**Kick-off: hotel delivery robot**

Hotels want room orders taken up at night without tying up a porter. We will build an indoor robot that carries two separate orders, calls the lift by radio and opens the right compartment for the guest. Volume is 3,000 a year, and the works cost should stay under €4,000.

**Load**
- Two lockable compartments, 7.5 kg each. Each takes a 280 x 350 x 200 mm parcel, and one also takes a standing 280 mm bottle.

**Getting about**
- Pass a 550 mm gap and turn round within a 750 mm circle.
- No taller than 1.1 m, no heavier than 70 kg empty.
- Cruise at 1.2 m/s or more.
- Loaded, climb and hold on a 1 in 5 ramp, also when power fails. Cross a 15 mm step at a lift door.
- Stop short of a downward stair.

**Energy**
- Eight hours per charge at an average 90 W.
- The existing dock supplies 24 V class charging at 8 A. It touches two flat contacts on the robot's back, centred 142 and 162 mm above the floor and at least 60 mm wide. They must be dead away from the dock.

**People**
- Emergency stops within reach at the front and on top.
- A moving door may push with no more than 100 N.
- A shut door withstands 500 N downward from someone leaning on it.
- With a dead battery, staff can wheel the robot away and get the goods out by hand.

**Surroundings and service**
- Indoors, 5 to 40 °C, carpet and stone.
- One person changes the battery with the robot standing.

We assemble service machines from bought drives and electronics. We have no welding shop, and assembly is by hand tools at benches, so large units must be finished separately and then joined.

The designer's answer:

**Two orders through a 550 mm gap**

Side by side, two 280 mm parcels already need 560 mm. One behind the other, even turned across, they fill 560 x 350 mm. That is 660 across the corners, which leaves little of the 750 mm circle for walls, doors and drives. So I stack the compartments. The body becomes a column 420 wide, 490 long and 975 high, with the drive wheels near mid-length so that it turns almost about its own centre.

I take the robot at 60 kg empty, 75 kg loaded, and design for a 13 degree ramp, a little steeper than 1 in 5. The slope pulls with 75 x 9.81 x sin 13° = 165 N. On 170 mm wheels that is 7.0 N m each. Bought hub motors give 8.5 N m rated and 17 peak, and run to 1.5 m/s. They leave the middle of the base free for the battery, which a motor and gearbox lying inboard would not. Each has a spring-applied 12 N m brake that closes when power goes.

**Keeping the drive wheels on the floor**

A tall column wants casters at all four corners, but six wheels on a rigid frame lift the driven pair at the first step. Sprung drive wheels are the obvious cure. Preloaded to a quarter of the empty weight, 147 N each, they need a grip of 165 / 294 = 0.56 on the loaded climb. I prefer a rocker on each side, with the drive wheel behind its pivot and the front caster ahead. The wheel then carries about a quarter of whatever the robot weighs. With that share the climb needs about 0.46; as weight shifts to the rear I expect 0.5 to 0.55.

Each rocker is a milled 6061 carrier with a 10 mm steel caster arm. It swings on a 16 mm journal of a C45 beam. Loaded, the wheel puts 184 N at 70 mm from the journal's root and the caster, leaving out the light spring over the axle, about 143 N at 36 mm. That makes 18 N m, or 45 MPa; a jolt that doubles the load brings 90. Rubber stops allow 11.5 degrees one way and 11.9 the other.

Rockers let the body dive in a stop. So a spring-loaded plunger stands over each caster arm, held by its bolt at 133 N and just touching the arm. On a level floor it does nothing. In a dive the pair answers with 2 x 133 N x 55 mm = 15 N m at once. Two steel counterweights, 2.4 kg together, lie at the back of the tower floor, and windows lighten its front, because goods against the doors tip the body forward on a descent.

**A slot for the scanner**

A laser scanner on the head would look over suitcases. I put it at 231 mm, in a 21 mm slot between base and tower. The tower stands on four steel spacers hidden in a neck behind it. The slot runs back 55 mm past the scanner on each side, which leaves 180 + 2 x atan(55 / 210) = 209 degrees of view. Two range sensors in the slot watch the floor 680 mm ahead of the front casters. A depth camera, an ultrasonic pair and a safety edge across the nose add to the view ahead. Nothing watches the back, so the robot needs rear sensors for people and stairs before it may reverse.

**Two doors, one front**

Hinged doors would swing into the corridor. Two doors that both rise don't fit: the upper one's edge would reach 907 + 270 = 1,177 mm. So the lower door slides up and the upper one slides down, past each other, one at a time. The lower door sits 12 mm further in. The price is a 57 mm ledge in front of the upper compartment's floor when it is open.

Each door runs on two profile rails. One 8 mm cross shaft drives a belt at either side, so the door can't cock. A 15 W worm gearmotor is capped at 50 N by its current. A 0.6 N m slip clutch on the 9.55 mm belt radius gives way at 63 N. Sensing edges at sill and brow reverse a door before that.

One solenoid bolt locks both doors, standing over the lower door's edge and under a strike on the upper door. A bare moulded rib would be a poor strike, so an aluminium bar spreads the force over six bosses. The bolt draws in without power: a dead robot gives up its goods, but it isn't secure.

**What gets tooled**

With no welding, the frame is laser-cut sheet, bent and bolted: 4 mm steel for pan, rear platform and tower floor, 5 mm for the deck, 2 mm aluminium for shelf and roof. Four lengths of slotted 20 x 20 profile form the tower. Pressed-in nuts and studs replace welded ones.

At 3,000 a year the covers earn injection moulds. Formed sheet would be cheaper to tool, but every piece would need trimming and glued-on bosses. Walls are 3 mm with draft. Skirts and cap are PC-ABS, doors and panels ABS, the washable compartment liners PP. The cost aim decides against handed parts where I can avoid them: one side panel mould serves both sides, one upright serves four places, and one light board serves corners and compartments.

Drives, rails, sensors, computers and battery are bought.

**Power and wiring**

Eight hours at 90 W is 720 Wh, so I choose a 24 V, 30 Ah pack. It lies flat in a drawer between the rear casters. Each stop button has two contacts, one for each of two relays in series in the drive supply. An ideal diode keeps the charging strips dead off the dock. The motor leads have slack for the rockers. Cables rise through grommets in the neck and part at three plug pairs behind the rear cover.

**Building it and opening it**

The base is built up from the pan: platform, casters, beam, rockers, electronics, then the deck with its sensors. The tower frame, with its liners and door drives, is built on its own bench and set down on the spacers. Four M8 bolts, reached through plugged holes in the lower compartment's floor, hold it. Doors, panels, head, battery and skirts follow. With the tower off, hatches in the deck bare the computer and the power board.

**Against the brief**

- *Parcels and bottle:* met. The narrowest inside width is 311 mm, depth 409, and the lowest heights are 231 and 311. The upper doorway is only about 248 high, so the bottle is tipped in.
- *7.5 kg each:* shelf sag to be tested.
- *Lockable:* missed during a handover and without power. Drawn for one door, the bolt leaves the other held only by its 63 N clutch; the new lock needs a bolt for each.
- *550 mm gap:* met, 422 over the rub strips. *750 mm circle:* met, 643.
- *1.1 m:* met, 975 mm. *70 kg:* met by estimate at 60 kg; it may come nearer 63, which raises the ramp torque to 7.3 N m. The bigger pack, new lock and ballast come on top and must be added up.
- *1.2 m/s:* met, 1.5 on the level.
- *Ramp:* motor and brake torque met. Grip and stability are to be tested: because goods may lie against the doors, the controller holds the loaded robot to 0.4 m/s over a crest.
- *15 mm step:* missed from rest. Leaving out axle springs and plungers, the loaded front casters need 286 N x 1.33 = 381 N, and a grip of 0.7 gives 258. Rolling at 0.3 to 0.4 m/s should carry it over, to be tested. So the controller backs it off and takes each lift door at that speed. Bigger casters would raise the whole base.
- *Stair:* to be tested; a stop from 1.5 m/s should take 460 mm of the 680.
- *Lift call:* not shown. A LoRa radio sits under the cap, but the hotels have yet to say what their lifts answer to.
- *Eight hours:* to be tested, and missed as the pack wears; the nominal 720 Wh is exactly enough, with no reserve for ageing. For a pack worn to 80% it takes at least 720 / 0.8 / 24 = 37.5 Ah. Such a pack doesn't fit between the rear casters and the axle ends, so the wider stance asked for below must move them apart.
- *Dock:* met, with 70 mm strips at 142 and 162.
- *Emergency stops:* met on top, at 952 mm. The front one is only 151 mm above the floor, so it misses; it must move up to the front of the cap, which has to grow for it.
- *Door force:* met, about 75 N with the door's own weight; the clutch would have to slip 40% high to reach 100 N.
- *500 N lean:* missed. The bolt sees 500 N x 30 mm on 50 mm³, about 300 MPa. Without power the bolt is drawn in, and the upper door gives way. Prying the upper door outward may free it at about 115 N. It needs a 12 mm bolt, 15,000 / 170 = 88 MPa, with a key release for staff, and a strike that can't be pried off. The bolt must stay where it is when power goes, so that it holds a shut door but never blocks a half-open one. Whether the shelf's 2 mm sheet bears the bolt's 15 N m must be checked; then the test.
- *Dead battery:* a T-handle at the back frees both brakes with a 16 mm pull; the force on the handle, and then on the robot, has to be measured. The doors slip by hand once the bolt is drawn in, for which the new one will need its key. Smooth doors would give no grip, so each has a slot of 30 x 3 mm for a flat steel hook, 25 mm wide, that must come with the robot. The slot is too narrow for fingers, which the lower door would carry up behind the upper one's edge. Slipping the clutch and lifting the lower door takes about 63 + 12 = 75 N, or 75 / (25 x 3) = 1 MPa on the slot's edge. The hook only starts a door; then a hand on its freed edge does the rest. To be tested.
- *5 to 40 °C, carpet and stone:* slots and oversize holes let the plastics move; to be tested, as is driving on carpet.
- *Battery change:* met, one person draws the 5.2 kg pack out from behind with the rear skirt off and the rear casters standing straight.
- *Cost:* not costed; a priced parts list for 3,000 a year, with assembly added, must come in under €4,000 before release. Shared parts, flat sheet and stock profile serve it.

Two weak spots remain. Empty, a side push of about 105 N at 900 mm topples it, and a forward push of about 76 N at the cap starts to lift the rear casters. Both are estimates. A wider stance, for which the 550 mm gap leaves room, and ballast low at the back must cure both; how much, within the 70 kg, and what it costs in ramp torque and grip, has to be worked out.

The model that follows doesn't have the bigger pack, the higher front stop, the new lock and strike, the hook, the rear sensors, or the wider stance with its ballast yet. All of them hold up its release. The run at the lift door is only programming, but its test must be passed first too, because bigger casters would change the base.

design.py (build123d, millimetres) builds the pieces and their assembly, and ends with product, the parts list, where each made piece names the folder of its shop programs. Its other words: bodies: what moves as one, the first standing still; joins: how the copies of a body hold; joints: a tree, each at 0 in the pose drawn; stops: copies that meet at the end of a range; couples: gears, screws, belts and cables; followers: pushed along until they touch; rolls: how it runs on the floor; springs: their two ends; cables: drawn only; order: each copy with the way it comes from, and how far; show: about six seconds of the product at work; along: threaded on before the wire is fixed; carries: the load of its use; yearly: how many are made in a year; spec: the ratings, loads, sizes and flows of such a product; drives: what moves each axis; tools: tool points with their payload; harnesses: wires and cables with their ends, holds and runs, cut to length. Part 1 of 4:

FILE: design.py
"""Hotel delivery robot: a two-wheel base on rockers under a tower with two compartments and two sliding doors."""
from functools import cache
from math import acos, atan2, degrees, hypot, radians, tan

from build123d import *


# Outside. The front is toward -y; an inset is measured inward from the body's plan.
WIDTH, LENGTH, HEIGHT, CORNER = 420, 490, 975, 75
SIDE, END = WIDTH / 2, LENGTH / 2
WALL, RIB, DRAFT = 3, 1.8, 0.6
LEAN = tan(radians(DRAFT))
SKIRT_Z, SKIRT_TOP, SKIRT_INSET, SKIRT_EDGE, SKIRT_LIP, SEAM = 30, 219, 2, 8, 10, 0.3
SILL_Z, SILL_TOP, SILL_EDGE, APRON, SLOT_END = 240, 272, 5, 20, -110
BUMPER_Z, BUMPER_H, BUMPER_LEAD, BUMPER_END = 33, 12, 12, -110
FOOT_INSET, FOOT_INSIDE, TEE_NECK, TEE_HEAD, LEAD_HOLE = 5, SKIRT_EDGE + 0.5, (1.5, 5.5), (3, 8.5), 3.4  # the wall and the rail behind the bumper
BUMPER_MID = BUMPER_Z + BUMPER_H / 2
PANEL_TOP, PANEL_Y, DOOR_Y, REAR_Y = 907, 170, 172, 171
UPPER_DOOR_Z, LOWER_DOOR_Z, LOWER_DOOR_TOP = 548, 274, 556
LOWER_INSET, LOWER_DOOR_Y, DOOR_RIB = 12, 180, 5
HOOK_Z, HOOK_L = (294, 858), 30  # slots for the hook that starts a dead robot's doors: low in the lower one, high in the upper one, so that the other door stays out of its way
CAP_Z, CAP_RIM, CAP_EDGE, CAP_FOOT, SHOULDER = 908, 26, 6, 8, 66
SCREEN_Y, SCREEN_Z, SCREEN_TILT, CREST_Y, CROWN_FALL = -78, 959, 9, 30, 4
GLASS, GLASS_T, GASKET_T = (262, 172), 1.8, 1
SCREEN_CASE = (240, 150, 20)
CAMERA_Y, CAMERA_D = -200, 14
LIGHT_X, LIGHT_Z, LIGHT_H = (75, 196), 160, 18
SONAR_Z, SONAR_PITCH, SONAR_D = 192, 26, 14
STOP_Z, STOP_WELL, STOP_SUNK = 151, 62, 14
TOP_STOP = (176, 5, 952)
RUB_STRIP, RUB_Z = (316, 64), 307

# Base
PAN_Z, PAN_T, PAN_WELL, PAN_HALF, PAN_HIP, PAN_TAIL, PAN_TOP, PAN_INSET = 35, 4, 98, 100, 140, 137, 100, 13
FLOOR = PAN_Z + PAN_T
DECK_Z, DECK_T = 193, 5
DECK_TOP = DECK_Z + DECK_T
COVER_H, COVER_INSET, NECK_H = 14, 11, 42.5
WHEEL_D, WHEEL_W, WHEEL_X, AXLE_D, AXLE_FLATS = 170, 45, 172, 16, 14
AXLE_Y, AXLE_Z = -36, WHEEL_D / 2
# Each drive wheel shares a sprung rocker with the caster ahead of it, and so carries about a quarter of the weight at any payload, and stays on the floor at a step and at a ramp's foot
BEAM, JOURNAL_D, JOURNAL_PLAY, END_PLAY, BUSH_D, BUSH_FLANGE = 20, 16, 0.05, 0.3, 18, 1
PIVOT_Y, PIVOT_Z = BEAM / 2 - PAN_WELL, 66
CARRIER_X, CARRIER_W, CARRIER_Y, CARRIER_LOW, CARRIER_HIGH = 119, 32, (-75, 27), -34, 11
BEAM_HALF, JOURNAL_L = CARRIER_X - CARRIER_W / 2 - BUSH_FLANGE, CARRIER_W + 2 * BUSH_FLANGE + END_PLAY
CLAMP_BAY, CLAMP_SEAT, CLAMP_T, CLAMP_HOLES, AXLE_SLOT = 2 * CARRIER_Y[1], 6.8, 10, (20, 38), 16.1
ARM_T, ARM_Y, ARM_HOLES = 10, -51, (20, 32)
CLAMP_THREAD, CLAMP_DRILL, LEAD_IN = 13, 17, 0.5
END_THREAD, END_DRILL = 15, 19
CASTER_X, CASTER_Y, CASTER_D, CASTER_TRAIL, CASTER_HOLES, CASTER_PLATE = 138, 173, 75, 18, 45, 4
CASTER_H = PAN_TOP - PAN_T
PILLAR_D, STOP_POST_L, BUMP_H, BUMP_Y = 16, 70, 8, (-120, AXLE_Y - 2)
# A wheel spring adds 50 N over each axle. Over each front caster a plunger stands on its bolt's head with 133 N of preload, just touching the arm.
# Level, the plungers take no grip from the tyres; a dive meets their 15 N m at once, and a stop at a grip of up to 0.9 pitches the body by under 1.5 degrees.
PLUNGER_Y, PLUNGER_D, PLUNGER_L, PLUNGER_FOOT, PLUNGER_EDGE, PLUNGER_BORES, PLUNGER_BOLT = -143, 22, 67, (32, 18), 2, (10.2, 17), (10, 60)
ARM_TOP, CLAMP_TOP = CASTER_H + ARM_T, AXLE_Z + AXLE_FLATS / 2 + CLAMP_T
PLUNGER_SEAT, PLUNGER_STROKE = DECK_Z - ARM_TOP - PLUNGER_BOLT[1], DECK_Z - ARM_TOP - PLUNGER_L
NOSE_SPRING = {"wire": 2.5, "outer": 29, "active_coils": 9, "free_length": 125, "fitted_length": DECK_Z - ARM_TOP - PLUNGER_FOOT[1]}  # 2.4 N/mm
WHEEL_SPRING = {"wire": 2.5, "outer": 34, "active_coils": 9, "free_length": 126, "fitted_length": DECK_Z - CLAMP_TOP}  # 1.4 N/mm
BRAKE_D, LEVER_CLOCK, LEVER_PIN, LEVER_ARM, LEVER_SWING, ANCHOR_X = 100, 65, (-31.5, 43), 50, 18, -58
BATTERY, BATTERY_PLUG_X, PAD, PAD_T, PAD_FITTED, STRAP_Y, STRAP_W = (150, 280, 52), 60, (140, 20), 4, 3, 6, 156
SHEET, BEND_R = 2, 2
BATTERY_FRONT, BATTERY_TOP = PIVOT_Y + BEAM / 2 + PAD_FITTED, FLOOR + SHEET + BATTERY[2]
BATTERY_BACK = BATTERY_FRONT + BATTERY[1]
SCANNER_Y, SCANNER_D, SCANNER_FOOT, SCANNER_HOLES = -165, 64, (70, 5), 58  # it scans at z 231
DEPTH_Y, DEPTH_CASE = -223, (60, 16, 20)
TRAY_BACK, BLOCK, BLOCK_Z, STRIP = 224, (88, 68), 140, (70, 12)
STRIP_Z, SWITCH_Z, SWITCH_SUNK, FAN_X, FAN_Z = (162, 142), 120, 6, -100, 140
RELEASE_X, RELEASE_Y, RELEASE_Z, RELEASE_D, RELEASE_L, RELEASE_T, RELEASE_PULL = -159, 199, 138, 16, 46, 3, 16
HANDLE, HANDLE_OUT, POCKET, POCKET_OUT = (10, 44), 25, (48, 60), 7
BRACKET_X, BRACKET_T = SIDE - SKIRT_INSET - WALL - 0.4, 4
STANDOFF, BOARD_T, BOARD_EDGE = 10, 1.6, 5
POWER_BOARD, CONTROL_BOARD, DOOR_BOARD, LIGHT_BOARD = (170, 90), (120, 70), (110, 70), (100, 42)
LIGHT_HOLES, POWER_POST = [(-38, 16), (38, -16)], (-10, 40)
TRUNK_X, TRUNK_Y, ROOF_HOLE_Y, TRUNK_HOLE = 70, 212, 218, 25
HATCHES, DRIVER_HOLE, LEAD_GROMMET = [(-46, 46, -76, 86), (-82, 48, 120, 206)], 10, 14  # over the computer and over the power board
# The drop sensors look out through the slot, under the scan, at the floor 680 ahead of the casters and outside all wheels; a stop from 1.5 m/s takes 460, with 50 ms of delay
DROP_X, DROP_Y, DROP_Z, DROP_DIP, DROP_TOE, DROP_CASE, DROP_FLANGE = 115, -227.5, 224, 20, 9, (18, 8, 7), 34

# Tower
SPACERS, SPACER_D, SPIGOT_D, SPIGOT_H = [(x, y) for y in (-65, 150) for x in (100, -100)], 20, 11, 2.5
TOWER_Z, TOWER_T = 241, 4
TOWER_TOP = TOWER_Z + TOWER_T
# The rear casters stay down on a ramp with the load against the doors: the floor has windows in front and two counterweights at its back
WEIGHT, WEIGHT_T, WEIGHT_CORNER, WEIGHT_HOLE, WEIGHT_SCREW_X = (300, 54), 10, 8, 34, 120
FLOOR_RIM, WINDOW_R = 16, 6
FLOOR_WINDOWS = [(8, 100, FLOOR_RIM - END, -122), (120, SIDE - FLOOR_RIM, FLOOR_RIM - END, -85), (154, SIDE - FLOOR_RIM, 0, 122)]  # the right half
WIDE_WELL_HOLE = 5  # takes up the shrinkage of sill and deck cover
BOLT_ACCESS, UPRIGHT_FLOAT, SLOT_WASHER = 20, 1, (18, 2)  # holes over the tower bolts; the uprights' play across in floor and roof; ISO 7094 M5
PROFILE, UPRIGHT_X, UPRIGHT_Y = 20, 192, (-30, 152)
FRAME_X = UPRIGHT_X - PROFILE / 2
SHELF_Z, SHELF_BOLT_Z, ROOF_Z, BRACE_Z, TRACK_BOLT_Z = 574, 559, 902, (430, 720), (430, 720, 870)
SHELF_TOP, ROOF_TOP = SHELF_Z + SHEET, ROOF_Z + SHEET
BIN_W, BIN_DEPTH, BIN_H, BIN_Y, BIN_SPLIT, BIN_BOSS = 320, 409, (235, 315), -208, 544, 10
CHEEK_INSET, CHEEK_Y, BROW_INSET, LIP_H, LIP_DROP = LOWER_INSET + WALL + DOOR_RIB + 3, -LOWER_DOOR_Y - 3, 11, 30, 25
GUARD, GUARD_T, GUARD_Y, GUARD_L, PANEL_LIP_Y = (6.5, 13), 1.5, -174, ROOF_Z - SILL_TOP - 1, 164.5
BRACE_Y = BIN_Y + BIN_DEPTH + WALL + BIN_BOSS
LAMP_Z, LAMP_SLOT = (478, 850), (84, 14)
TAB_Y, TAB_X, PEG_D, PEG_HOLE, CAP_SLIDE = (-125, 0, 125), 197, 5, 5.6, 7

# Door drives. Pairs are (lower door, upper door).
TRAVEL, TRACK_T, TRACK_Z = 270, 3, 415
TRACK_WINDOW_Y, TRACK_WINDOW_Z = (-106, -44), ((435, 492), (595, 705), (735, 860))
RAIL_Y, RAIL_Z, CARRIAGE_L, CARRIAGE_H, BUFFER_D = (-160, -150), (430, 440), 40, 10, 10  # MGN9H
RAIL_L = TRAVEL + CARRIAGE_L
SHAFT_Y, SHAFT_Z, SHAFT_D, SHAFT_L, SHAFT_FLAT, IDLER_Z = (-92, -62), 545, 8, 400, 0.5, 885
FLATS_X, FLAT_W, END_FLOAT = (21, 164.5, 196.5), 10, 0.5
TEETH, BELT_PITCH, BELT_W, BELT_T, BELT_ROOT, BELT_U = 30, 2, 6, 1.4, 8.55, 3.2  # GT2
BEARING_D, BEARING_W, BEARING_FLANGE = 16, 5, 1.1  # F688
BEARING_SEAT = 15.99  # N7
GRIP_Z = (583, 583 + TRAVEL)
CARRIAGE_Z = (RAIL_Z[0] + CARRIAGE_L / 2, RAIL_Z[1] + RAIL_L - CARRIAGE_L / 2)
HANGER_T, DOOR_SCREW_X, DOOR_SCREW_Z = 1.5, (192, 202.5), ((310, 400, 500), (615, 748, 880))
MOTOR_X, GEARBOX_W, CAN_X, CAN_D, EYE_Y, EYE_D = 50, 30, 14, 31, 80, 35
SENSOR_Y, SENSOR_HOLE, SENSOR_SHIM = (-126, -115), (-120, 515), 0.5
HUB_D, DRUM_SCREW_X, CLUTCH_D = 16, 45, (26, 18)
LOCK_X, LOCK_Z, LOCK_NOSE, LOCK_CASE, BOLT_D, BOLT_OUT, BOLT_STROKE = 10, 561, 12, (22, 70), 8, 38, 18
STRIKE_L, STRIKE_H, STRIKE_T, STRIKE_GAP, STRIKE_BOSSES, STRIKE_PITCH, STRIKE_FLOAT = WIDTH - 2 * CORNER, 20, 6, 2, 6, 50, 0.5
STRIKE_BOSS, STRIKE_BORE, STRIKE_SOCKET, STRIKE_POCKET = (8, 4), (4, 4.9), (8.4, 3), (6.5, 1.7)  # across and deep; the bore takes an M3 heat-set insert
STRIKE_Z, STRIKE_BACK = LOCK_Z + BOLT_D / 2 + STRIKE_GAP, STRIKE_T - STRIKE_SOCKET[1]
SILL_STRIP, BROW_STRIP, BROW_STRIP_END, BROW_SCREWS = (5.5, 11, 4), (9.5, 21.5, 14), -186, [(x, -227.5) for x in (130, 0, -130)]  # outer inset, inner inset, height
BROW_TOP, BROW_T = ROOF_Z - 0.9, 2

X, Y, Z = Vector(1, 0, 0), Vector(0, 1, 0), Vector(0, 0, 1)
BOTH = (1, -1)
UP = (Align.CENTER, Align.CENTER, Align.MIN)
DOWN = (Align.CENTER, Align.CENTER, Align.MAX)
CUT, KEEP = Mode.SUBTRACT, Mode.INTERSECT


def facing(x, y, z, way, across=None):
    """A place whose z axis points that way."""
    return Plane((x, y, z), x_dir=across or (Y if way.X else X), z_dir=way).location


def corners(a, b):
    return [(i * a / 2, j * b / 2) for i in BOTH for j in BOTH]


def board_holes(size):
    return corners(size[0] - 2 * BOARD_EDGE, size[1] - 2 * BOARD_EDGE)


def lane(door, side, y, z, u=0):
    """A place u off a track plate, x up: the lower door (0) runs on its inner face, the upper (1) on its outer."""
    x = FRAME_X + u if door else FRAME_X - TRACK_T - u
    return facing(side * x, y, z, X * (side if door else -side), Z)


# Where the pieces stand
TURNS = [Location(), Rot(0, 0, 180)]
LANES = [(door, side) for door in (0, 1) for side in BOTH]
PAN, PLATFORM, DECK, DECK_COVER = (Pos(0, 0, z) for z in (PAN_Z, CASTER_H, DECK_Z, DECK_TOP))
PLATFORM_STUDS = [(side * x, PAN_TAIL - 10) for x in (87, 130) for side in BOTH]
SKIRTS = [turn * Pos(0, 0, SKIRT_Z) for turn in TURNS]
WHEELS = [Pos(0, AXLE_Y) * turn * Pos(WHEEL_X, 0, AXLE_Z) for turn in TURNS]
BRAKES = [at * Rot(-side * LEVER_CLOCK, 0, 0) for at, side in zip(WHEELS, BOTH)]
CARRIERS = [Pos(side * CARRIER_X, AXLE_Y, AXLE_Z) for side in BOTH]
ARMS = [at * Pos(0, 0, CARRIER_HIGH + ARM_T / 2) * Rot(0, turn, 0) * Pos(0, 0, -ARM_T / 2) for at, turn in zip(CARRIERS, (0, 180))]
PIVOT_BEAM = Pos(0, PIVOT_Y, PIVOT_Z)
PIVOT_ENDS = [facing(side * (BEAM_HALF + JOURNAL_L), PIVOT_Y, PIVOT_Z, X * side) for side in BOTH]
POSTS = [(side * CARRIER_X, y) for side in BOTH for y in BUMP_Y]
PLUNGERS = [Pos(side * CASTER_X, PLUNGER_Y, ARM_TOP) for side in BOTH]
PILLARS = [(side * x, y) for x, y in ((88, -124), (182, CASTER_Y)) for side in BOTH]  # beside the pivots and the rear casters
CASTERS = corners(2 * CASTER_X, 2 * CASTER_Y)  # rear and front in turn
SKIRT_BRACKETS = [turn * Pos(BRACKET_X, 0, DECK_TOP) for turn in TURNS]
STRAP, BATTERY_TRAY = Pos(0, STRAP_Y, FLOOR), Pos(0, 0, FLOOR)
PADS = [facing(0, BATTERY_FRONT - PAD_FITTED, PIVOT_Z, Y), *[Pos(0, STRAP_Y + side * 45, BATTERY_TOP + PAD_FITTED - PAD_T) for side in BOTH]]
POWER_TRAY, CONTROL_TRAY = Pos(-30, 163, PAN_TOP), Pos(0, -152, PAN_TOP)
DOOR_TRAY = facing(-20, 110, SHELF_TOP, -Z)
TRAYS = [(POWER_TRAY, POWER_BOARD), (CONTROL_TRAY, CONTROL_BOARD), (DOOR_TRAY, DOOR_BOARD)]
STANDOFFS = [at * Pos(x, y) for at, size in TRAYS for x, y in board_holes(size)] + [POWER_TRAY * Pos(*POWER_POST)]
DRIVER, COMPUTER = Pos(124, 166, PAN_TOP), Pos(0, STRAP_Y, BATTERY_TOP + PAD_FITTED + SHEET) * Rot(0, 0, 90)
DROP_BRACKETS = [Pos(side * DROP_X, DROP_Y, DECK_TOP) * Rot(0, 0, side * DROP_TOE) for side in BOTH]
DROP_SEAT = Pos(0, 0, DROP_Z - DECK_TOP) * Rot(90 + DROP_DIP, 0, 0)
DROP_SENSORS = [at * DROP_SEAT for at in DROP_BRACKETS]
DROP_LEADS = [(side * 107, -176) for side in BOTH]
SCANNER = Pos(0, SCANNER_Y, DECK_TOP)
CAMERA_PLATE = SCANNER * Pos(0, 0, SCANNER_FOOT[1])
DEPTH_CAMERA = CAMERA_PLATE * Pos(0, DEPTH_Y - SCANNER_Y, SHEET)
NOSE = SKIRT_INSET - END
SONAR = facing(0, NOSE + WALL + 8, SONAR_Z, -Y)
TEE_FACE = FOOT_INSET - TEE_NECK[0] - TEE_HEAD[0]
BUMPER, BUMPER_LEAD_AT = Pos(0, 0, BUMPER_MID), facing(0, NOSE + TEE_FACE, BUMPER_MID, Y)
STOPS = [facing(0, NOSE + STOP_SUNK, STOP_Z, -Y), Pos(*TOP_STOP)]
CONTACT_BLOCK = facing(0, TRAY_BACK, BLOCK_Z, Y, -X)
BLOCK_H = -NOSE - TRAY_BACK
STRIPS = [facing(0, -NOSE, z, Y) for z in STRIP_Z]
FAN = facing(FAN_X, TRAY_BACK - SHEET, FAN_Z, -Y)
RELEASE, RELEASE_BRACKET = facing(RELEASE_X, RELEASE_Y, RELEASE_Z, Y), Pos(RELEASE_X, RELEASE_Y, PAN_TOP)
LENSES = [Pos(0, 0, LIGHT_Z) * Rot(0, turn, 0) for turn in (0, 180)]
LIGHTS = [facing(side * 122, -216, LIGHT_Z, -Y, X * side) for side in BOTH]
LAMPS = [facing(0, BRACE_Y + BOARD_T, z, -Y) for z in LAMP_Z]
TOWER, SILL, SHELF, ROOF, CAP = (Pos(0, 0, z) for z in (TOWER_Z, SILL_Z, SHELF_Z, ROOF_Z, CAP_Z))
UPRIGHTS = [(side * UPRIGHT_X, y) for y in UPRIGHT_Y for side in BOTH]
TRACKS = [facing(x, 0, TRACK_Z, X) for x in (FRAME_X - TRACK_T, -FRAME_X)]
BRACES = [Pos(0, BRACE_Y, z) for z in BRACE_Z]
LINERS = [Pos(0, BIN_Y, z) for z in (SILL_TOP, SHELF_TOP)]
MOTORS = [Pos(0, y, SHAFT_Z) * turn * Pos(MOTOR_X, 0, 0) for y, turn in zip(SHAFT_Y, TURNS[::-1])]
EYE = facing(CAN_X, EYE_Y, 0, Y)
LOCK = facing(LOCK_X, BIN_Y + WALL + SHEET, LOCK_Z, -Y)
STRIKE = facing(0, WALL - END + STRIKE_BOSS[1], STRIKE_Z + STRIKE_H / 2, Y)
STRIKE_X = [(k - (STRIKE_BOSSES - 1) / 2) * STRIKE_PITCH for k in range(STRIKE_BOSSES)]
BROW_EDGE = Pos(0, -END, BROW_TOP - BROW_T) * Rot(-2 * DRAFT, 0, 0) * Pos(0, END, -BROW_STRIP[2])
SLOT_SEATS = {name: [facing(s * (FRAME_X + PROFILE), y, z, X * s) for s, y, z in spots] for name, spots in (
    ("Track", [(s, UPRIGHT_Y[0], z) for s in BOTH for z in TRACK_BOLT_Z]), ("Shelf", [(s, y, SHELF_BOLT_Z) for s in BOTH for y in UPRIGHT_Y]), ("Brace", [(s, UPRIGHT_Y[1], z) for z in BRACE_Z for s in BOTH]))}
DOORS = [Pos(0, 0, LOWER_DOOR_Z), Pos(0, 0, UPPER_DOOR_Z)]
DOOR_BACK = (-LOWER_DOOR_Y, -DOOR_Y)
HANGERS = [Pos(lane(d, s, 0, 0, CARRIAGE_H + HANGER_T / 2).position.X, DOOR_BACK[d], CARRIAGE_Z[d]) for d, s in LANES]
GRIPS = [lane(d, s, SHAFT_Y[d] - BELT_ROOT, GRIP_Z[d], CARRIAGE_H) * Rot(0, 0, 0 if (s > 0) == bool(d) else 180) for d, s in LANES]
END_SWITCHES = [lane(d, s, SENSOR_Y[d], GRIP_Z[s > 0] + (3 if s > 0 else -19), SENSOR_SHIM) for d, s in LANES]  # inductive: the hanger's arm trips each from 1.5 away, 3 before the buffer
PANELS = [turn * Pos(SIDE, 0, SILL_TOP) for turn in TURNS]
REAR_COVER = TURNS[1] * Pos(0, 0, SILL_TOP + SEAM)
SCREEN = Pos(0, SCREEN_Y, SCREEN_Z) * Rot(SCREEN_TILT, 0, 0)
SCREEN_BACK = SCREEN * Pos(0, 0, -GLASS_T - SCREEN_CASE[2])
KNEES = [(SCREEN_BACK * Pos(0, y, -SHEET / 2)).position for y in (-90, 60)]
CAMERA = Pos(0, CAMERA_Y, KNEES[0].Z + SHEET / 2)
SCREEN_FEET = [(s * 45, y, knee.Z + SHEET / 2) for y, knee in zip((-182, 28), KNEES) for s in BOTH]
CAP_FEET = [(s * 104, y) for y in (-221, 226) for s in BOTH]
CAP_PEGS = [facing(x, y, ROOF_TOP, -Z) for x, y in CAP_FEET[:2]]
WEIGHTS = [Pos(0, TRUNK_Y, TOWER_TOP + k * WEIGHT_T) for k in (0, 1)]
SILL_FEET = [Pos(s * x, y, TOWER_TOP + WALL) for x, y in ((110, -170), (55, 0), (130, 110)) for s in BOTH]
CASTER_STUDS, CASTER_SCREWS = ([(x + u, y + v) for x, y in CASTERS[k::2] for u, v in corners(CASTER_HOLES, CASTER_HOLES)] for k in (0, 1))
SPEAKER, RADIO = Pos(-20, 220, ROOF_TOP), Pos(-110, 120, ROOF_TOP)

# Fasteners: the standard part, and the place of each copy
# Screws in metal that have no lock nut carry thread locker, which isn't drawn
FIX = {
    "Caster stud": ("STUD M6x16", [facing(x, y, PAN_TOP, -Z) for x, y in CASTER_STUDS]),
    "Caster nut": ("ISO10511 M6", [facing(x, y, CASTER_H - CASTER_PLATE, -Z) for x, y in CASTER_STUDS]),
    "Platform stud": ("STUD M6x16", [facing(x, y, PAN_TOP, -Z) for x, y in PLATFORM_STUDS]),
    "Platform nut": ("ISO10511 M6", [facing(x, y, CASTER_H - PAN_T, -Z) for x, y in PLATFORM_STUDS]),
    "Caster screw": ("ISO7380 M6x12", [facing(x, y, CASTER_H - CASTER_PLATE, -Z) for x, y in CASTER_SCREWS]),
    "Beam screw": ("ISO7380 M6x16", [facing(s * x, -PAN_WELL - PAN_T, PIVOT_Z, -Y) for x in (30, 70) for s in BOTH]),
    "Pivot screw": ("ISO7380 M8x12", [at * Pos(0, 0, 2) for at in PIVOT_ENDS]),
    "Arm screw": ("ISO7380 M5x20", [at * Pos(u, ARM_Y + v, CARRIER_HIGH + ARM_T) for at in CARRIERS for u, v in corners(*ARM_HOLES)]),
    "Post screw": ("ISO7380 M6x16", [facing(x, y, CASTER_H, -Z) for x, y in PILLARS]),
    "Deck screw": ("ISO7380 M6x16", [Pos(x, y, DECK_TOP) for x, y in POSTS + PILLARS]),
    "Axle screw": ("ISO4762 M5x20", [at * Pos(u, v, AXLE_FLATS / 2 + CLAMP_T) for at in CARRIERS for u, v in corners(*CLAMP_HOLES)]),
    "Battery screw": ("ISO7380 M4x6", [facing(s * 98, PAN_WELL + PAN_T + SHEET, z, Y) for s in BOTH for z in (65, 75)]),
    "Strap screw": ("ISO7380 M4x6", [STRAP * Pos(x, y, SHEET) for x, y in corners(BATTERY[0] + 32, STRAP_W - 24)]),
    "Tray screw": ("ISO7380 M3x5", [at * Pos(x, y, SHEET) for at, size in TRAYS[:2] for x, y in corners(size[0] + 16, 46)]),
    "Unit screw": ("ISO7380 M3x5", [DRIVER * Pos(x, y, SHEET) for x, y in corners(60, 96)] + [COMPUTER * Pos(x, y, SHEET) for x, y in corners(138, 44)]),
    "Standoff": ("STANDOFF M3x10", STANDOFFS),
    "Board screw": ("ISO7380 M3x6", [at * Pos(0, 0, STANDOFF + BOARD_T) for at in STANDOFFS]),
    "Drop sensor screw": ("ISO7380 M3x5", [at * Pos(s * (DROP_FLANGE / 2 - 4), 0, SHEET) for at in DROP_SENSORS for s in BOTH]),
    "Drop bracket screw": ("ISO7380 M3x6", [at * Pos(s * 11, 23, SHEET) for at in DROP_BRACKETS for s in BOTH]),
    "Plunger nut": ("ISO4032 M8", [at * Pos(0, 0, DECK_TOP - ARM_TOP) for at in PLUNGERS]),
    "Release screw": ("ISO7380 M4x6", [RELEASE_BRACKET * Pos(0, y, RELEASE_T) for y in (-17, -35)]),
    "Bumper screw": ("ISO7380 M3x8", [facing(s * x, NOSE + FOOT_INSIDE, BUMPER_MID, Y) for x in (35, 120) for s in BOTH]
                     + [facing(s * (SIDE - SKIRT_INSET - FOOT_INSIDE + LEAN * (BUMPER_END - 15)), BUMPER_END - 15, BUMPER_MID, X * -s) for s in BOTH]),
    "Scanner screw": ("ISO7380 M3x10", [CAMERA_PLATE * Pos(x, y, SHEET * (y < 0)) for x, y in corners(SCANNER_HOLES, SCANNER_HOLES)]),
    "Depth camera screw": ("ISO7380 M3x6", [DEPTH_CAMERA * facing(s * 14, 2, -SHEET, -Z) for s in BOTH]),
    "Fan screw": ("TAPPING 3.5x9.5", [facing(FAN_X + u, TRAY_BACK, FAN_Z + v, Y) for u, v in corners(32, 32)]),
    "Block screw": ("TAPPING 3.5x13", [facing(u, TRAY_BACK - SHEET, BLOCK_Z + v, -Y) for u, v in ((32, -22), (-32, -22), (0, 12))]),
    "Strip stud": ("STUD M4x16", [at * Pos(s * 26, 0, SHEET) * Rot(180, 0, 0) for at in STRIPS for s in BOTH]),
    "Strip nut": ("ISO4032 M4", [at * Pos(s * 26, 0, -WALL) * Rot(180, 0, 0) for at in STRIPS for s in BOTH]),
    "Terminal nut": ("ISO10511 M4", [at * Pos(s * 26, 0, -WALL - 3.2) * Rot(180, 0, 0) for at, s in zip(STRIPS, BOTH)]),  # the ring terminal lifts it by 0.8
    "Bracket screw": ("ISO4017 M4x10", [at * Pos(-30, s * 20, BRACKET_T) for at in SKIRT_BRACKETS for s in BOTH]),
    "Skirt screw": ("ISO7380 M4x8", [turn * facing(s * (SIDE - SKIRT_INSET - 0.6), -12, z, X * s) for turn in TURNS for s in BOTH for z in (87, 184)]),
    "Tab screw": ("ISO7380 M4x8", [facing(s * 28, -226, CASTER_H - WALL + 0.1, -Z) for s in BOTH]),
    "Deck cover screw": ("ISO7380 M4x8", [Pos(x, y, DECK_TOP + WALL) for x, y in corners(344, 180)]),
    "Light screw": ("TAPPING 2.9x9.5", [at * Pos(x, y) * Rot(180, 0, 0) for at in LIGHTS + LAMPS for x, y in LIGHT_HOLES]),
    "Sonar screw": ("TAPPING 2.9x9.5", [SONAR * Pos(s * 29, 0, -SHEET) * Rot(180, 0, 0) for s in BOTH]),
    "Tower washer": ("ISO7089 M8", [facing(x, y, z, way) for z, way in ((DECK_Z, -Z), (TOWER_TOP, Z)) for x, y in SPACERS]),
    "Tower bolt": ("ISO7380 M8x16", [facing(x, y, z, way) * Pos(0, 0, 1.6) for z, way in ((DECK_Z, -Z), (TOWER_TOP, Z)) for x, y in SPACERS]),
    "Upright screw": ("ISO7380 M5x16", [facing(x, y, z, way) for z, way in ((TOWER_Z, -Z), (ROOF_TOP, Z)) for x, y in UPRIGHTS]),
    "Weight screw": ("ISO7380 M4x25", [WEIGHTS[1] * Pos(s * WEIGHT_SCREW_X, 0, WEIGHT_T) for s in BOTH]),
    "Sill washer": ("ISO7089 M4", SILL_FEET),
    "Sill screw": ("ISO7380 M4x8", [at * Pos(0, 0, 0.8) for at in SILL_FEET]),
    "Track nut": ("CLINCH M5", [lane(0, s, UPRIGHT_Y[0], z) for s in BOTH for z in TRACK_BOLT_Z]),
    **{f"{name} bolt": ("ISO7380 M5x30", [at * Pos(0, 0, SLOT_WASHER[1]) for at in places]) for name, places in SLOT_SEATS.items()},
    "Shelf nut": ("CLINCH M5", [facing(s * (FRAME_X - SHEET), y, SHELF_BOLT_Z, X * -s) for s in BOTH for y in UPRIGHT_Y]),
    "Brace nut": ("CLINCH M5", [facing(s * (FRAME_X - SHEET), UPRIGHT_Y[1], z, X * -s) for z in BRACE_Z for s in BOTH]),
    "Liner screw": ("ISO7380 M4x12", [facing(s * 120, y, z, -Y) for y, z in ((BIN_Y, 531), (BIN_Y - WALL, 562)) for s in BOTH]),
    "Liner nut": ("CLINCH M4", [facing(s * 120, BIN_Y + WALL + SHEET, z, Y) for z in (531, 562) for s in BOTH]),
    "Liner back screw": ("TAPPING 3.5x9.5", [at * facing(s * 110, SHEET, 0, Y) for at in BRACES for s in BOTH]),
    "Motor stud": ("STUD M4x10", [at * facing(CAN_X + s * 24, EYE_Y - 13, SHELF_TOP - SHAFT_Z, -Z) for at in MOTORS for s in BOTH]),
    "Motor nut": ("ISO10511 M4", [at * facing(CAN_X + s * 24, EYE_Y - 13, SHELF_Z - SHEET - SHAFT_Z, -Z) for at in MOTORS for s in BOTH]),
    "Set screw": ("ISO4026 M4x4", [facing(x, SHAFT_Y[d], SHAFT_Z - SHAFT_D / 2 + SHAFT_FLAT - 4, -Z) for d in (0, 1) for x in (FLATS_X[0] * (2 * d - 1), FLATS_X[d + 1], -FLATS_X[d + 1])]),
    "Drum screw": ("ISO4026 M4x4", [at * facing(DRUM_SCREW_X - MOTOR_X, 0, SHAFT_FLAT - HUB_D / 2 - 4, -Z) for at in MOTORS]),
    "Rail screw": ("ISO4762 M3x6", [lane(d, s, RAIL_Y[d], RAIL_Z[d] + z, 3) for d, s in LANES for z in ((55, 135, 215, 295), (15, 95, 175, 255))[d]]),
    "Carriage screw": ("ISO7380 M3x4", [lane(d, s, RAIL_Y[d] + u, CARRIAGE_Z[d] + v, CARRIAGE_H + HANGER_T) for d, s in LANES for u, v in corners(15, 16)]),
    "Clamp screw": ("TAPPING 2.9x9.5", [at * Pos(s * 7, 6, HANGER_T) for at in GRIPS for s in BOTH]),
    "Idler screw": ("ISO7380 M4x20", [lane(d, s, SHAFT_Y[d], IDLER_Z, 11) for d, s in LANES]),
    "Idler nut": ("ISO10511 M4", [lane(1 - d, s, SHAFT_Y[d], IDLER_Z) for d, s in LANES]),
    "Switch shim": ("ISO7089 M3", [at * Pos(-4, 0, -SENSOR_SHIM) for at in END_SWITCHES]),
    "Switch screw": ("ISO7380 M3x12", [at * Pos(-4, 0, 7) for at in END_SWITCHES]),
    "Door screw": ("TAPPING 2.9x9.5", [facing(s * DOOR_SCREW_X[d], DOOR_BACK[d] + HANGER_T, z, Y) for d, s in LANES for z in DOOR_SCREW_Z[d]]),
    "Strike insert": ("INSERT M3x4", [STRIKE * Pos(x, 0) for x in STRIKE_X]),
    "Strike screw, nylon patch": ("ISO7380 M3x5", [STRIKE * Pos(x, 0, STRIKE_BACK - STRIKE_POCKET[1]) for x in STRIKE_X]),
    "Panel screw": ("ISO7380 M4x8", [turn * Pos(TAB_X, y, PANEL_TOP - 0.1) for turn in TURNS for y in TAB_Y]),
    "Panel nut": ("CLINCH M4", [turn * facing(TAB_X, y, ROOF_Z, -Z) for turn in TURNS for y in TAB_Y]),
    "Roof unit screw": ("ISO7380 M3x6", [at * Pos(s * 36, 0, SHEET) for at in (SPEAKER, RADIO) for s in BOTH]),
    "Roof unit nut": ("CLINCH M3", [at * facing(s * 36, 0, -SHEET, -Z) for at in (SPEAKER, RADIO) for s in BOTH]),
    "Brow screw": ("ISO7380 M3x6", [Pos(x, y, ROOF_TOP) for x, y in BROW_SCREWS]),
    "Rear screw": ("ISO7380 M4x8", [at * facing(s * 140, SHEET + WALL, 0, Y) for at in BRACES for s in BOTH]),
    "Rear nut": ("CLINCH M4", [at * facing(s * 140, 0, 0, -Y) for at in BRACES for s in BOTH]),
    "Cap insert": ("INSERT M4x6", [facing(x, y, ROOF_TOP, -Z) for x, y in CAP_FEET] + [facing(*at, -Z) for at in SCREEN_FEET]),
    "Cap screw": ("ISO7380 M4x8", [facing(x, y, ROOF_Z, -Z) for x, y in CAP_FEET[2:]]),
    "Screen foot screw": ("ISO7380 M4x8", [facing(x, y, z - SHEET, -Z) for x, y, z in SCREEN_FEET]),
    "Screen screw": ("ISO7380 M4x8", [SCREEN_BACK * facing(x, y, -SHEET, -Z) for x, y in corners(75, 75)]),  # VESA 75
    "Camera screw": ("ISO7380 M3x6", [CAMERA * facing(s * 22, 0, -SHEET, -Z) for s in BOTH]),
}
CLEARANCE = {2.9: 3.2, 3: 3.4, 3.5: 3.9, 4: 4.5, 5: 5.5, 6: 6.6}
PRESS_HOLE = {"CLINCH M3": 4.2, "CLINCH M4": 5.4, "CLINCH M5": 6.4, "STANDOFF M3x10": 4.2, "STUD M4x10": 4, "STUD M4x16": 4, "STUD M6x16": 6}
TAP_DRILL = {3: 2.5, 4: 3.3, 5: 4.2, 6: 5, 8: 6.8}


def size_of(standard):
    """Diameter and length in a standard part's name."""
    d, _, length = standard.split()[1].lstrip("M").partition("x")
    return float(d), float(length or 0)


def seats(name, origin):
    """The places of these fasteners, seen from a piece that stands at origin."""
    return [origin.inverse() * at for at in FIX[name][1]]


# Features that many pieces share
def plan(inset, mode=Mode.ADD):
    return RectangleRounded(WIDTH - 2 * inset, LENGTH - 2 * inset, CORNER - inset, mode=mode)


def span(u0, u1, v0, v1, r=0, mode=Mode.ADD):
    with Locations(((u0 + u1) / 2, (v0 + v1) / 2)):
        size = abs(u1 - u0), abs(v1 - v0)
        return RectangleRounded(*size, r, mode=mode) if r else Rectangle(*size, mode=mode)


def block(x0, x1, y0, y1, z0, z1, mode=Mode.ADD):
    with Locations(((x0 + x1) / 2, (y0 + y1) / 2, (z0 + z1) / 2)):
        Box(abs(x1 - x0), abs(y1 - y0), abs(z1 - z0), mode=mode)


def rods(places, d, z0, z1, mode=Mode.ADD, draft=0):
    """A round along each place's z, d across at z0; with draft it narrows toward z1."""
    ends = sorted([(z0, d / 2), (z1, d / 2 - abs(z1 - z0) * tan(radians(draft)))])
    with Locations(*[at * Pos(0, 0, ends[0][0]) for at in places]):
        if draft:
            Cone(ends[0][1], ends[1][1], abs(z1 - z0), align=UP, mode=mode)
        else:
            Cylinder(d / 2, abs(z1 - z0), align=UP, mode=mode)


def rod(d, z0, z1, mode=Mode.ADD, draft=0):
    rods([Location()], d, z0, z1, mode, draft)


def holes(origin, clear=(), tapped=(), pressed=()):
    """Through holes for the named fasteners."""
    for name in (*clear, *tapped, *pressed):
        d, length = size_of(FIX[name][0])
        bore = CLEARANCE[d] if name in clear else d if name in tapped else PRESS_HOLE[FIX[name][0]]
        rods(seats(name, origin), bore, PAN_T if FIX[name][0].startswith("STUD") else WALL, -length - WALL, CUT)


def tie_slots(places, t):
    """Two slots with a bridge between them, for a cable tie; the bundle runs along each place's y."""
    w = max(t, 3)
    for at in places:
        with BuildSketch(Plane(at)) as slots:
            with GridLocations(w + 6, 0, 2, 1):
                SlotOverall(w + 4, w, rotation=90)
        extrude(slots.sketch, amount=t, both=True, mode=CUT)


def upright_slots():
    """The shelf alone sets the tower's width: the uprights' end screws find their places in these."""
    with Locations(*UPRIGHTS):
        SlotCenterToCenter(2 * UPRIGHT_FLOAT, CLEARANCE[5], mode=CUT)


def bosses(places, d, length, deep=None):
    """Moulded bosses for screws of d that cut their own thread."""
    rods(places, 2.2 * d, 0, -length, draft=-DRAFT)
    rods(places, 0.8 * d + 0.1, 0, -(deep or length - 1), CUT, DRAFT)


def wells(places, depth, hole=CLEARANCE[4]):
    """Moulded wells that sink an M4 head; each place is the head's seat."""
    rods(places, 15, -WALL, depth - 1, draft=-1)
    rods(places, 10, 0, depth + 2, CUT, draft=-1)
    rods(places, hole, 1, -WALL, CUT)


def bent_section(plane, points, t=SHEET, r=BEND_R):
    """The section of bent sheet whose middle runs through these points."""
    points = [Vector(*p) for p in points]
    ways = [(b - a).normalized() for a, b in zip(points, points[1:])]
    turns = list(zip([ways[0], *ways], [*ways, ways[-1]]))
    mitres = [Z.cross(a + b) * (t / 2 / (1 + a.dot(b))) for a, b in turns]
    with BuildSketch(plane) as section:
        Polygon(*[p - m for p, m in zip(points, mitres)], *[p + m for p, m in zip(points, mitres)][::-1], align=None)
        for p, m, (a, b) in list(zip(points, mitres, turns))[1:-1]:
            inward = m * (1 if a.cross(b).Z > 0 else -1)
            fillet(section.vertices().sort_by_distance(p + inward)[0], r)
            fillet(section.vertices().sort_by_distance(p - inward)[0], r + t)
    return section.sketch


def turned(*profile):
    """Revolves these (radius, z) points about z."""
    with BuildSketch(Plane.XZ) as section:
        Polygon(*profile, align=None)
    revolve(section.sketch, Axis.Z)


def vents(plane, count, length, depth):
    with BuildSketch(plane) as slots:
        with GridLocations(0, 7, 1, count):
            SlotOverall(length, 3)
    extrude(slots.sketch, amount=depth, both=True, mode=CUT)


# Chassis
def make_chassis_pan():
    """A well for battery and pivot beam. The rockers swing beside its raised nose, whose two horns back the bumper; two legs at its back carry the rear platform."""
    wall, low, high, horn = PAN_WELL + PAN_T / 2, PAN_T / 2, PAN_TOP - PAN_Z - PAN_T / 2, NOSE + FOOT_INSIDE + 0.5 + PAN_T / 2
    with BuildPart() as pan:
        extrude(bent_section(Plane.YZ, [(horn, 0), (horn, high), (-wall, high), (-wall, low), (wall, low), (wall, high - PAN_T), (PAN_TAIL, high - PAN_T)], PAN_T, 5), amount=PAN_HIP, both=True)
        with BuildSketch() as outline:
            span(-PAN_HIP, PAN_HIP, -END, PAN_TAIL)
            for s in BOTH:
                span(s * PAN_HALF, s * WIDTH, -LENGTH, 64, mode=CUT)
            span(-BATTERY[0] / 2 - 2, BATTERY[0] / 2 + 2, PAN_WELL - 12, END, mode=CUT)  # the battery slides in from behind
            span(-52, 52, -END, -216, mode=CUT)
            fillet(outline.vertices(), 4)
        extrude(amount=PAN_TOP, mode=KEEP)
        with BuildSketch(Plane.XY.offset(CASTER_H - PAN_Z)):  # tongues for the skirt's tabs; the bumper's lead rises between them
            for s in BOTH:
                span(s * 12, s * 43, PAN_INSET - END, -200, 4)
        extrude(amount=PAN_T)
        holes(PAN, clear=["Post screw", "Beam screw"], tapped=["Battery screw", "Strap screw", "Tab screw"])
        rods(seats("Tray screw", PAN)[4:], 3, 0, -SHEET - PAN_T, CUT)
        rods(seats("Platform nut", PAN), CLEARANCE[6], 0, -PAN_T, CUT)
    return pan.part


def make_rear_platform():
    """Stands on the rear casters, over the battery's way, and carries power tray and wheel driver."""
    with BuildPart() as platform:
        with BuildSketch() as outline:
            plan(PAN_INSET)
            span(-SIDE, SIDE, PAN_WELL + 10, END, mode=KEEP)
            fillet(outline.vertices().group_by(Axis.Y)[0], 4)
            span(BATTERY_PLUG_X - 13, BATTERY_PLUG_X + 13, 214, END, 4, CUT)  # way for the battery's lead
        extrude(amount=PAN_T)
        holes(PLATFORM, clear=["Post screw"], tapped=["Tray screw", "Unit screw", "Release screw"], pressed=["Caster stud", "Platform stud"])
    return platform.part


def make_pivot_beam():
    """A square bar with a journal for a rocker at each end."""
    ends = [PIVOT_BEAM.inverse() * at for at in PIVOT_ENDS]
    with BuildPart() as beam:
        Box(2 * BEAM_HALF, BEAM, BEAM)
        rods(ends, JOURNAL_D - JOURNAL_PLAY, 0, -JOURNAL_L)
        rims = beam.edges().filter_by(GeomType.CIRCLE).sort_by(Axis.X)
        chamfer([rims[0], rims[-1]], LEAD_IN)
        rods(ends, 8, 0, -END_THREAD, CUT)
        rods(ends, TAP_DRILL[8], 0, -END_DRILL, CUT)
        rods(seats("Beam screw", PIVOT_BEAM), 6, 0, -PAN_T - BEAM, CUT)
    return beam.part


CARRIER_TAPS = [(x, y, CLAMP_SEAT) for x, y in corners(*CLAMP_HOLES)] + [(x, ARM_Y + y, CARRIER_HIGH) for x, y in corners(*ARM_HOLES)]


def make_wheel_carrier():
    """The rocker's body: it holds the motor's axle behind its pivot, and the caster arm on top."""
    mouths = [facing(s * CARRIER_W / 2, PIVOT_Y - AXLE_Y, PIVOT_Z - AXLE_Z, X * s) for s in BOTH]
    with BuildPart() as carrier:
        block(-CARRIER_W / 2, CARRIER_W / 2, *CARRIER_Y, CARRIER_LOW, CARRIER_HIGH)
        with BuildSketch(Plane.YZ):
            span(-CLAMP_BAY / 2, CLAMP_BAY / 2, CLAMP_SEAT, CARRIER_HIGH)
            span(-AXLE_SLOT / 2, AXLE_SLOT / 2, -AXLE_FLATS / 2, CARRIER_HIGH)
        extrude(amount=CARRIER_W, both=True, mode=CUT)
        rods(mouths[:1], BUSH_D, 0, -CARRIER_W, CUT)  # H7
        rods(mouths, BUSH_D + 2 * LEAD_IN, 0, -1, CUT, 45)
        taps = [Pos(*at) for at in CARRIER_TAPS]
        rods(taps, 5, 0, -CLAMP_THREAD, CUT)
        rods(taps, TAP_DRILL[5], 0, -CLAMP_DRILL, CUT)
    return carrier.part


def make_caster_arm():
    """The rocker's nose, with a pad for the caster. Turned over, it serves the left side."""
    half, root, outer, pad = CARRIER_W / 2 + 1, -CLAMP_BAY / 2, CASTER_X - CARRIER_X + 32, -CASTER_Y - AXLE_Y
    with BuildPart() as arm:
        with BuildSketch() as outline:
            Polygon((-half, root), (-half, pad - 32), (outer, pad - 32), (outer, pad + 32), (half, pad + 44), (half, root), align=None)
            fillet(outline.vertices(), 5)
        extrude(amount=ARM_T)
        holes(ARMS[0], clear=["Arm screw"], tapped=["Caster screw"])
    return arm.part


def make_axle_clamp():
    with BuildPart() as clamp:
        with BuildSketch():
            RectangleRounded(CARRIER_W + 4, CLAMP_BAY - 1, 3)
            with Locations(*corners(*CLAMP_HOLES)):
                Circle(CLEARANCE[5] / 2, mode=CUT)
        extrude(amount=CLAMP_T)
    return clamp.part


def tapped_ends(z0, z1, d):
    ends = [facing(0, 0, z0, -Z), facing(0, 0, z1, Z)]
    rods(ends, d, 0, -END_THREAD, CUT)
    rods(ends, TAP_DRILL[d], 0, -END_DRILL, CUT)


def tapped_rod(d, length):
    with BuildPart() as bar:
        rod(d, 0, length)
        chamfer(bar.edges().filter_by(GeomType.CIRCLE), LEAD_IN)
        tapped_ends(0, length, 6)
    return bar.part


def make_stop_post():
    """Hangs from the deck, with a rubber stop for the rocker."""
    return tapped_rod(PILLAR_D, STOP_POST_L)


def make_plunger():
    """Slides on a shoulder bolt under the deck, whose head holds the nose spring's preload until the caster arm rises."""
    with BuildPart() as plunger:
        rod(PLUNGER_FOOT[0], 0, PLUNGER_FOOT[1])
        rod(PLUNGER_D, 0, PLUNGER_L)
        chamfer(plunger.edges().sort_by(Axis.Z)[0], PLUNGER_EDGE)
        chamfer(plunger.edges().sort_by(Axis.Z)[-1], PLUNGER_EDGE)
        rod(PLUNGER_BORES[0], 0, PLUNGER_L, CUT)
        rod(PLUNGER_BORES[1], 0, PLUNGER_SEAT, CUT)
    return plunger.part


def ring(outside, bore, length):
    with BuildPart() as tube:
        rod(outside, 0, length)
        rod(bore, 0, length, CUT)
    return tube.part


def coil(sizes):
    return ring(sizes["outer"], sizes["outer"] - 2 * sizes["wire"], sizes["fitted_length"])


def make_nose_spring():
    return coil(NOSE_SPRING)


def make_wheel_spring():
    """Stands round the rear stop post, centred by the heads of the axle clamp's screws."""
    return coil(WHEEL_SPRING)


def make_release_bracket():
    mid = RELEASE_T / 2
    with BuildPart() as bracket:
        extrude(bent_section(Plane.YZ, [(-43, mid), (-mid, mid), (-mid, RELEASE_Z - PAN_TOP + 26)], RELEASE_T, RELEASE_T), amount=14, both=True)
        fillet(bracket.edges().filter_by(Axis.Y).group_by(Axis.Z)[-1] + bracket.edges().filter_by(Axis.Z).group_by(Axis.Y)[0], 4)
        rods([RELEASE_BRACKET.inverse() * RELEASE], RELEASE_D + 0.2, 0, -RELEASE_T, CUT)
        holes(RELEASE_BRACKET, clear=["Release screw"])
    return bracket.part


def make_drop_bracket():
    top, mid = (DROP_SEAT * Pos(0, DROP_CASE[1] / 2, -SHEET / 2)).position, SHEET / 2
    knee = top.Y + (top.Z - mid) * tan(radians(DROP_DIP))
    with BuildPart() as bracket:
        extrude(bent_section(Plane.YZ, [(top.Y, top.Z), (knee, mid), (29, mid)]), amount=DROP_FLANGE / 2 + 1, both=True)
        with BuildSketch(Plane(DROP_SEAT)):
            span(-5, 5, -7, DROP_CASE[1], 2)  # way for the plug
        extrude(amount=-SHEET, mode=CUT)
        holes(DROP_BRACKETS[0], clear=["Drop bracket screw"], tapped=["Drop sensor screw"])
    return bracket.part


def make_deck_pillar():
    return tapped_rod(PILLAR_D, DECK_Z - PAN_TOP)

def make_tower_spacer():
    """Its spigots locate the tower on the deck."""
    length = TOWER_Z - DECK_TOP
    with BuildPart() as spacer:
        rod(SPACER_D, 0, length)
        chamfer(spacer.edges().filter_by(GeomType.CIRCLE), LEAD_IN)
        rod(SPIGOT_D, -SPIGOT_H, length + SPIGOT_H)
        rims = spacer.edges().filter_by(GeomType.CIRCLE).sort_by(Axis.Z)
        chamfer([rims[0], rims[-1]], LEAD_IN)
        tapped_ends(-SPIGOT_H, length + SPIGOT_H, 8)
    return spacer.part


LEAD_X, ACROSS = 90, Rot(0, 0, -90)
DECK_TIES = {"right": Pos(LEAD_X, 62), "left": Pos(-LEAD_X, 62), "cross": Pos(0, 104) * ACROSS, "link front": Pos(-62, -45), "link rear": Pos(-62, 45),
             "camera": Pos(46, -116), "nose": Pos(-48, -186) * ACROSS, "drop right": Pos(68, -152) * ACROSS, "drop left": Pos(-68, -152) * ACROSS}
BASE_TIES = {"lan": Pos(59, 70, DECK_Z), "battery": DRIVER * facing(-45, 20, 20, X, Z),
             "nose right": facing(108, NOSE + WALL, 116, -Y, Z), "nose left": facing(-48, NOSE + WALL, 112, -Y, Z)}


def make_deck():
    """With the tower off, its hatches bare the computer and the power board, and a driver reaches the screws of trays and units through its holes."""
    with BuildPart() as deck:
        with BuildSketch():
            plan(PAN_INSET)
            span(-45, 45, -END, -208, 6, CUT)  # room for the ultrasonic pair
            for s in BOTH:
                span(s * (SIDE - PAN_INSET - 2), s * SIDE, -40, 40, 5, CUT)  # and for the skirt bracket's bend
            span(-8, 8, -END, SCANNER_Y + 12, 7, CUT)  # the scanner's lead slides out with it
            with Locations((TRUNK_X, TRUNK_Y)):
                Circle(TRUNK_HOLE / 2, mode=CUT)
            with Locations(*SPACERS):
                Circle(SPIGOT_D / 2 + 0.15, mode=CUT)
            for hatch in HATCHES:
                span(*hatch, 8, CUT)
            with Locations(*[(at.position.X, at.position.Y) for at in FIX["Tray screw"][1] + FIX["Unit screw"][1]]):
                Circle(DRIVER_HOLE / 2, mode=CUT)
            with Locations(*DROP_LEADS):
                Circle(LEAD_GROMMET / 2, mode=CUT)
        extrude(amount=DECK_T)
        holes(DECK, clear=["Deck screw"], tapped=["Scanner screw", "Bracket screw", "Deck cover screw", "Drop bracket screw"])
        rods(seats("Plunger nut", DECK), 8, 0, -DECK_T, CUT)
        tie_slots(DECK_TIES.values(), DECK_T)
    return deck.part


def make_battery_strap():
    """Bridges the battery, presses it down through two pads, and carries the computer."""
    leg, top = (BATTERY[0] + SHEET) / 2 + 1.5, BATTERY_TOP + PAD_FITTED - FLOOR + SHEET / 2
    with BuildPart() as strap:
        extrude(bent_section(Plane.XZ, [(-PAN_HALF, SHEET / 2), (-leg, SHEET / 2), (-leg, top), (leg, top), (leg, SHEET / 2), (PAN_HALF, SHEET / 2)]), amount=STRAP_W / 2, both=True)
        holes(STRAP, clear=["Strap screw"], tapped=["Unit screw"])
    return strap.part


def make_battery_tray():
    """A drawer: with the rear skirt off, it brings the battery out between the casters while the robot stands."""
    mid, side, ear, back = SHEET / 2, (BATTERY[0] + SHEET) / 2 + 0.5, PAN_WELL + PAN_T + SHEET / 2, BATTERY_BACK + SHEET / 2
    with BuildPart() as tray:
        extrude(bent_section(Plane.YZ, [(0, mid), (back, mid), (back, 20)]), amount=40, both=True)
        extrude(bent_section(Plane.XZ.offset(-ear - 12), [(-side, 42), (-side, mid), (side, mid), (side, 42)]), amount=back - ear - 24, dir=Y)
        for s in BOTH:
            extrude(bent_section(Plane.XY.offset(20), [(s * side, ear + 20), (s * side, ear), (s * 106, ear)]), amount=22, dir=Z)
        with BuildSketch():
            span(5 - BATTERY[0] / 2, BATTERY[0] / 2 - 5, BATTERY_FRONT + 2, ear + 30, 8)
        extrude(amount=SHEET)
        holes(BATTERY_TRAY, clear=["Battery screw"])
    return tray.part


def make_battery_pad():
    with BuildPart() as pad:
        with BuildSketch():
            RectangleRounded(*PAD, 4)
        extrude(amount=PAD_T)
    return pad.part


def make_camera_plate():
    """Shares the scanner's front screws, and holds the depth camera in the mouth of the slot."""
    half, y = SCANNER_FOOT[0] / 2, DEPTH_Y - SCANNER_Y
    with BuildPart() as plate:
        with BuildSketch():
            span(-half, half, y - DEPTH_CASE[1] / 2, 6 - SCANNER_HOLES / 2, 2)
            Circle(SCANNER_D / 2 + 1, mode=CUT)
            span(22, 2 * half, y + 1, y + 7, 2, CUT)  # way for the lead
        extrude(amount=SHEET)
        holes(CAMERA_PLATE, clear=["Scanner screw", "Depth camera screw"])
    return plate.part


def make_power_tray():
    """Carries the power board, and on its upstand the fan and the contact block."""
    half, front, back = POWER_BOARD[0] / 2 + 15, -POWER_BOARD[1] / 2 - 2, TRAY_BACK - POWER_TRAY.position.Y - SHEET / 2
    with BuildPart() as tray:
        extrude(bent_section(Plane.YZ, [(front, SHEET / 2), (back, SHEET / 2), (back, 76)]), amount=half, both=True)
        block(half - 24, half, -front - 2, END, 0, PAN_TOP, CUT)  # way for the battery's lead
        fillet(tray.edges().filter_by(Axis.Y).group_by(Axis.Z)[-1] + tray.edges().filter_by(Axis.Z).group_by(Axis.Y)[0] + tray.edges().filter_by(Axis.Z).group_by(Axis.Y)[1], 4)
        rods([POWER_TRAY.inverse() * FAN], 36, 0, -SHEET, CUT)
        with BuildSketch(Plane(POWER_TRAY.inverse() * CONTACT_BLOCK)):
            span(-16, 16, -29, -10, 3)
            for s in BOTH:
                span(s * 7, s * 38, -5, 29, 3)
        extrude(amount=-SHEET, mode=CUT)
        holes(POWER_TRAY, clear=["Tray screw", "Fan screw", "Block screw"], pressed=["Standoff"])
    return tray.part


def make_control_tray():
    with BuildPart() as tray:
        with BuildSketch():
            RectangleRounded(CONTROL_BOARD[0] + 30, CONTROL_BOARD[1] + 6, 4)
        extrude(amount=SHEET)
        holes(CONTROL_TRAY, clear=["Tray screw"], pressed=["Standoff"])
    return tray.part


def contact_body(inset=0):
    with BuildPart() as body:
        with BuildSketch():
            RectangleRounded(BLOCK[0] - 2 * inset, BLOCK[1] - 2 * inset, 6 - inset)
        extrude(amount=BLOCK_H - inset, taper=1)
    return body.part


def switch_well(grow=0):
    with BuildPart() as well:
        with BuildSketch(Plane.XY.offset(BLOCK_H - grow)):
            with Locations((0, SWITCH_Z - BLOCK_Z)):
                RectangleRounded(28 + 2 * grow, 21 + 2 * grow, 2 + grow)
        extrude(amount=-SWITCH_SUNK, taper=1)
    return well.part


def make_contact_block():
    """Insulates the charging strips, and holds the power switch sunk, clear of the dock."""
    with BuildPart() as box:
        add(contact_body())
        add(contact_body(WALL), mode=CUT)
        add(switch_well(2))
        add(switch_well(), mode=CUT)
        bosses([at * Pos(0, 0, -SHEET) for at in seats("Block screw", CONTACT_BLOCK)], 3.5, BLOCK_H - 2)
        rods(seats("Strip stud", CONTACT_BLOCK), CLEARANCE[4], 0, 6, CUT)
        with Locations((0, SWITCH_Z - BLOCK_Z, BLOCK_H - SWITCH_SUNK)):
            Box(19.2, 12.9, 2 * WALL, mode=CUT)  # KCD1 rocker cut-out
    return box.part


def make_charging_strip():
    with BuildPart() as strip:
        with BuildSketch():
            SlotOverall(*STRIP)
        extrude(amount=SHEET)
        holes(STRIPS[0], pressed=["Strip stud"])
    return strip.part


def make_skirt_bracket():
    """Backs the skirts' seam against a kick. With its screws loosened it slides out, and frees the wheel."""
    mid = BRACKET_T / 2
    with BuildPart() as bracket:
        extrude(bent_section(Plane.XZ, [(-40, mid), (-mid, mid), (-mid, -120)], BRACKET_T, 5), amount=35, both=True)
        fillet(bracket.edges().filter_by(Axis.X).group_by(Axis.Z)[0] + bracket.edges().filter_by(Axis.Z).group_by(Axis.X)[0], 4)
        with BuildSketch():
            with Locations(*[(at.position.X - 10, at.position.Y) for at in seats("Bracket screw", SKIRT_BRACKETS[0])[:2]]):
                SlotCenterToCenter(20, CLEARANCE[4])
        extrude(amount=BRACKET_T, mode=CUT)
        holes(SKIRT_BRACKETS[0], tapped=["Skirt screw"])
    return bracket.part


# Base covers
def skirt_plan(inset, z):
    """Half the base's plan; it runs on past the seam, and its sides have draft."""
    half, nose, past = SIDE - SKIRT_INSET - inset, NOSE + inset, 20
    with BuildSketch(Plane.XY.offset(z)) as outline:
        Polygon((-half - LEAN * nose, nose), (half + LEAN * nose, nose), (half + LEAN * past, past), (-half - LEAN * past, past), align=None)
        fillet(outline.vertices().group_by(Axis.Y)[0], CORNER - WALL - inset)
    return outline.sketch


@cache
def skirt_body(inset=0):
    top = SKIRT_TOP - SKIRT_Z - inset
    with BuildPart() as body:
        extrude(skirt_plan(inset, -5), amount=SKIRT_TOP)
        with BuildSketch(Plane.YZ):
            Polygon((-END, inset + LEAN * END), (-SEAM, inset), (-SEAM, top), (-END, top - LEAN * END), align=None)
        extrude(amount=WIDTH, both=True, mode=KEEP)
        fillet([e for e in body.edges().filter_by(Axis.Z, reverse=True) if e.center().Y < -1], SKIRT_EDGE - inset)
    return body.part


def skirt_shell():
    """What the front and the rear skirt share: wall, lips, tabs under the pan, and screw seats at the seam."""
    top = CASTER_H - SKIRT_Z + 0.1
    add(skirt_body())
    add(skirt_body(WALL), mode=CUT)
    extrude(skirt_plan(SKIRT_LIP, -5), amount=SKIRT_TOP, mode=CUT)
    extrude(skirt_plan(FOOT_INSIDE, -5), amount=20, mode=CUT)  # the lower lip clears the casters' sweep
    for at in seats("Tab screw", SKIRTS[0])[:2]:
        x = at.position.X
        with BuildSketch(Plane.XZ.offset(-NOSE - 2)) as tab:
            span(x - 14, x + 14, top - WALL - 0.1, top)
        extrude(tab.sketch, amount=-24, taper=DRAFT)
    screws = seats("Skirt screw", SKIRTS[0])[:4]
    rods(screws, 9, 0, 2, CUT)
    rods(screws, CLEARANCE[4], 0, -4, CUT)


def light_prism(grow, taper=DRAFT):
    """The corner light's outline, drawn forward from behind the corner."""
    with BuildPart() as prism:
        with BuildSketch(Plane.XZ.offset(DOOR_Y)):
            with Locations((sum(LIGHT_X) / 2, 0)):
                SlotOverall(LIGHT_X[1] - LIGHT_X[0] + 2 * grow, LIGHT_H + 1 + 2 * grow)
        extrude(amount=CORNER, taper=taper)
    return prism.part


def skirt_foot(inset, grow=0):
    """What lies outside this inset at the bumper's level, with the skirt's draft."""
    top, back = BUMPER_Z + BUMPER_H - SKIRT_Z + grow, BUMPER_END + 0.5 + grow
    with BuildPart() as foot:
        with BuildSketch(Plane.YZ):
            Polygon((-END, -1), (back, -1), (back, top), (-END, top + LEAN * (END + back)), align=None)
        extrude(amount=SIDE, both=True)
        extrude(skirt_plan(inset, -5), amount=SKIRT_TOP, mode=CUT)
    return foot.part
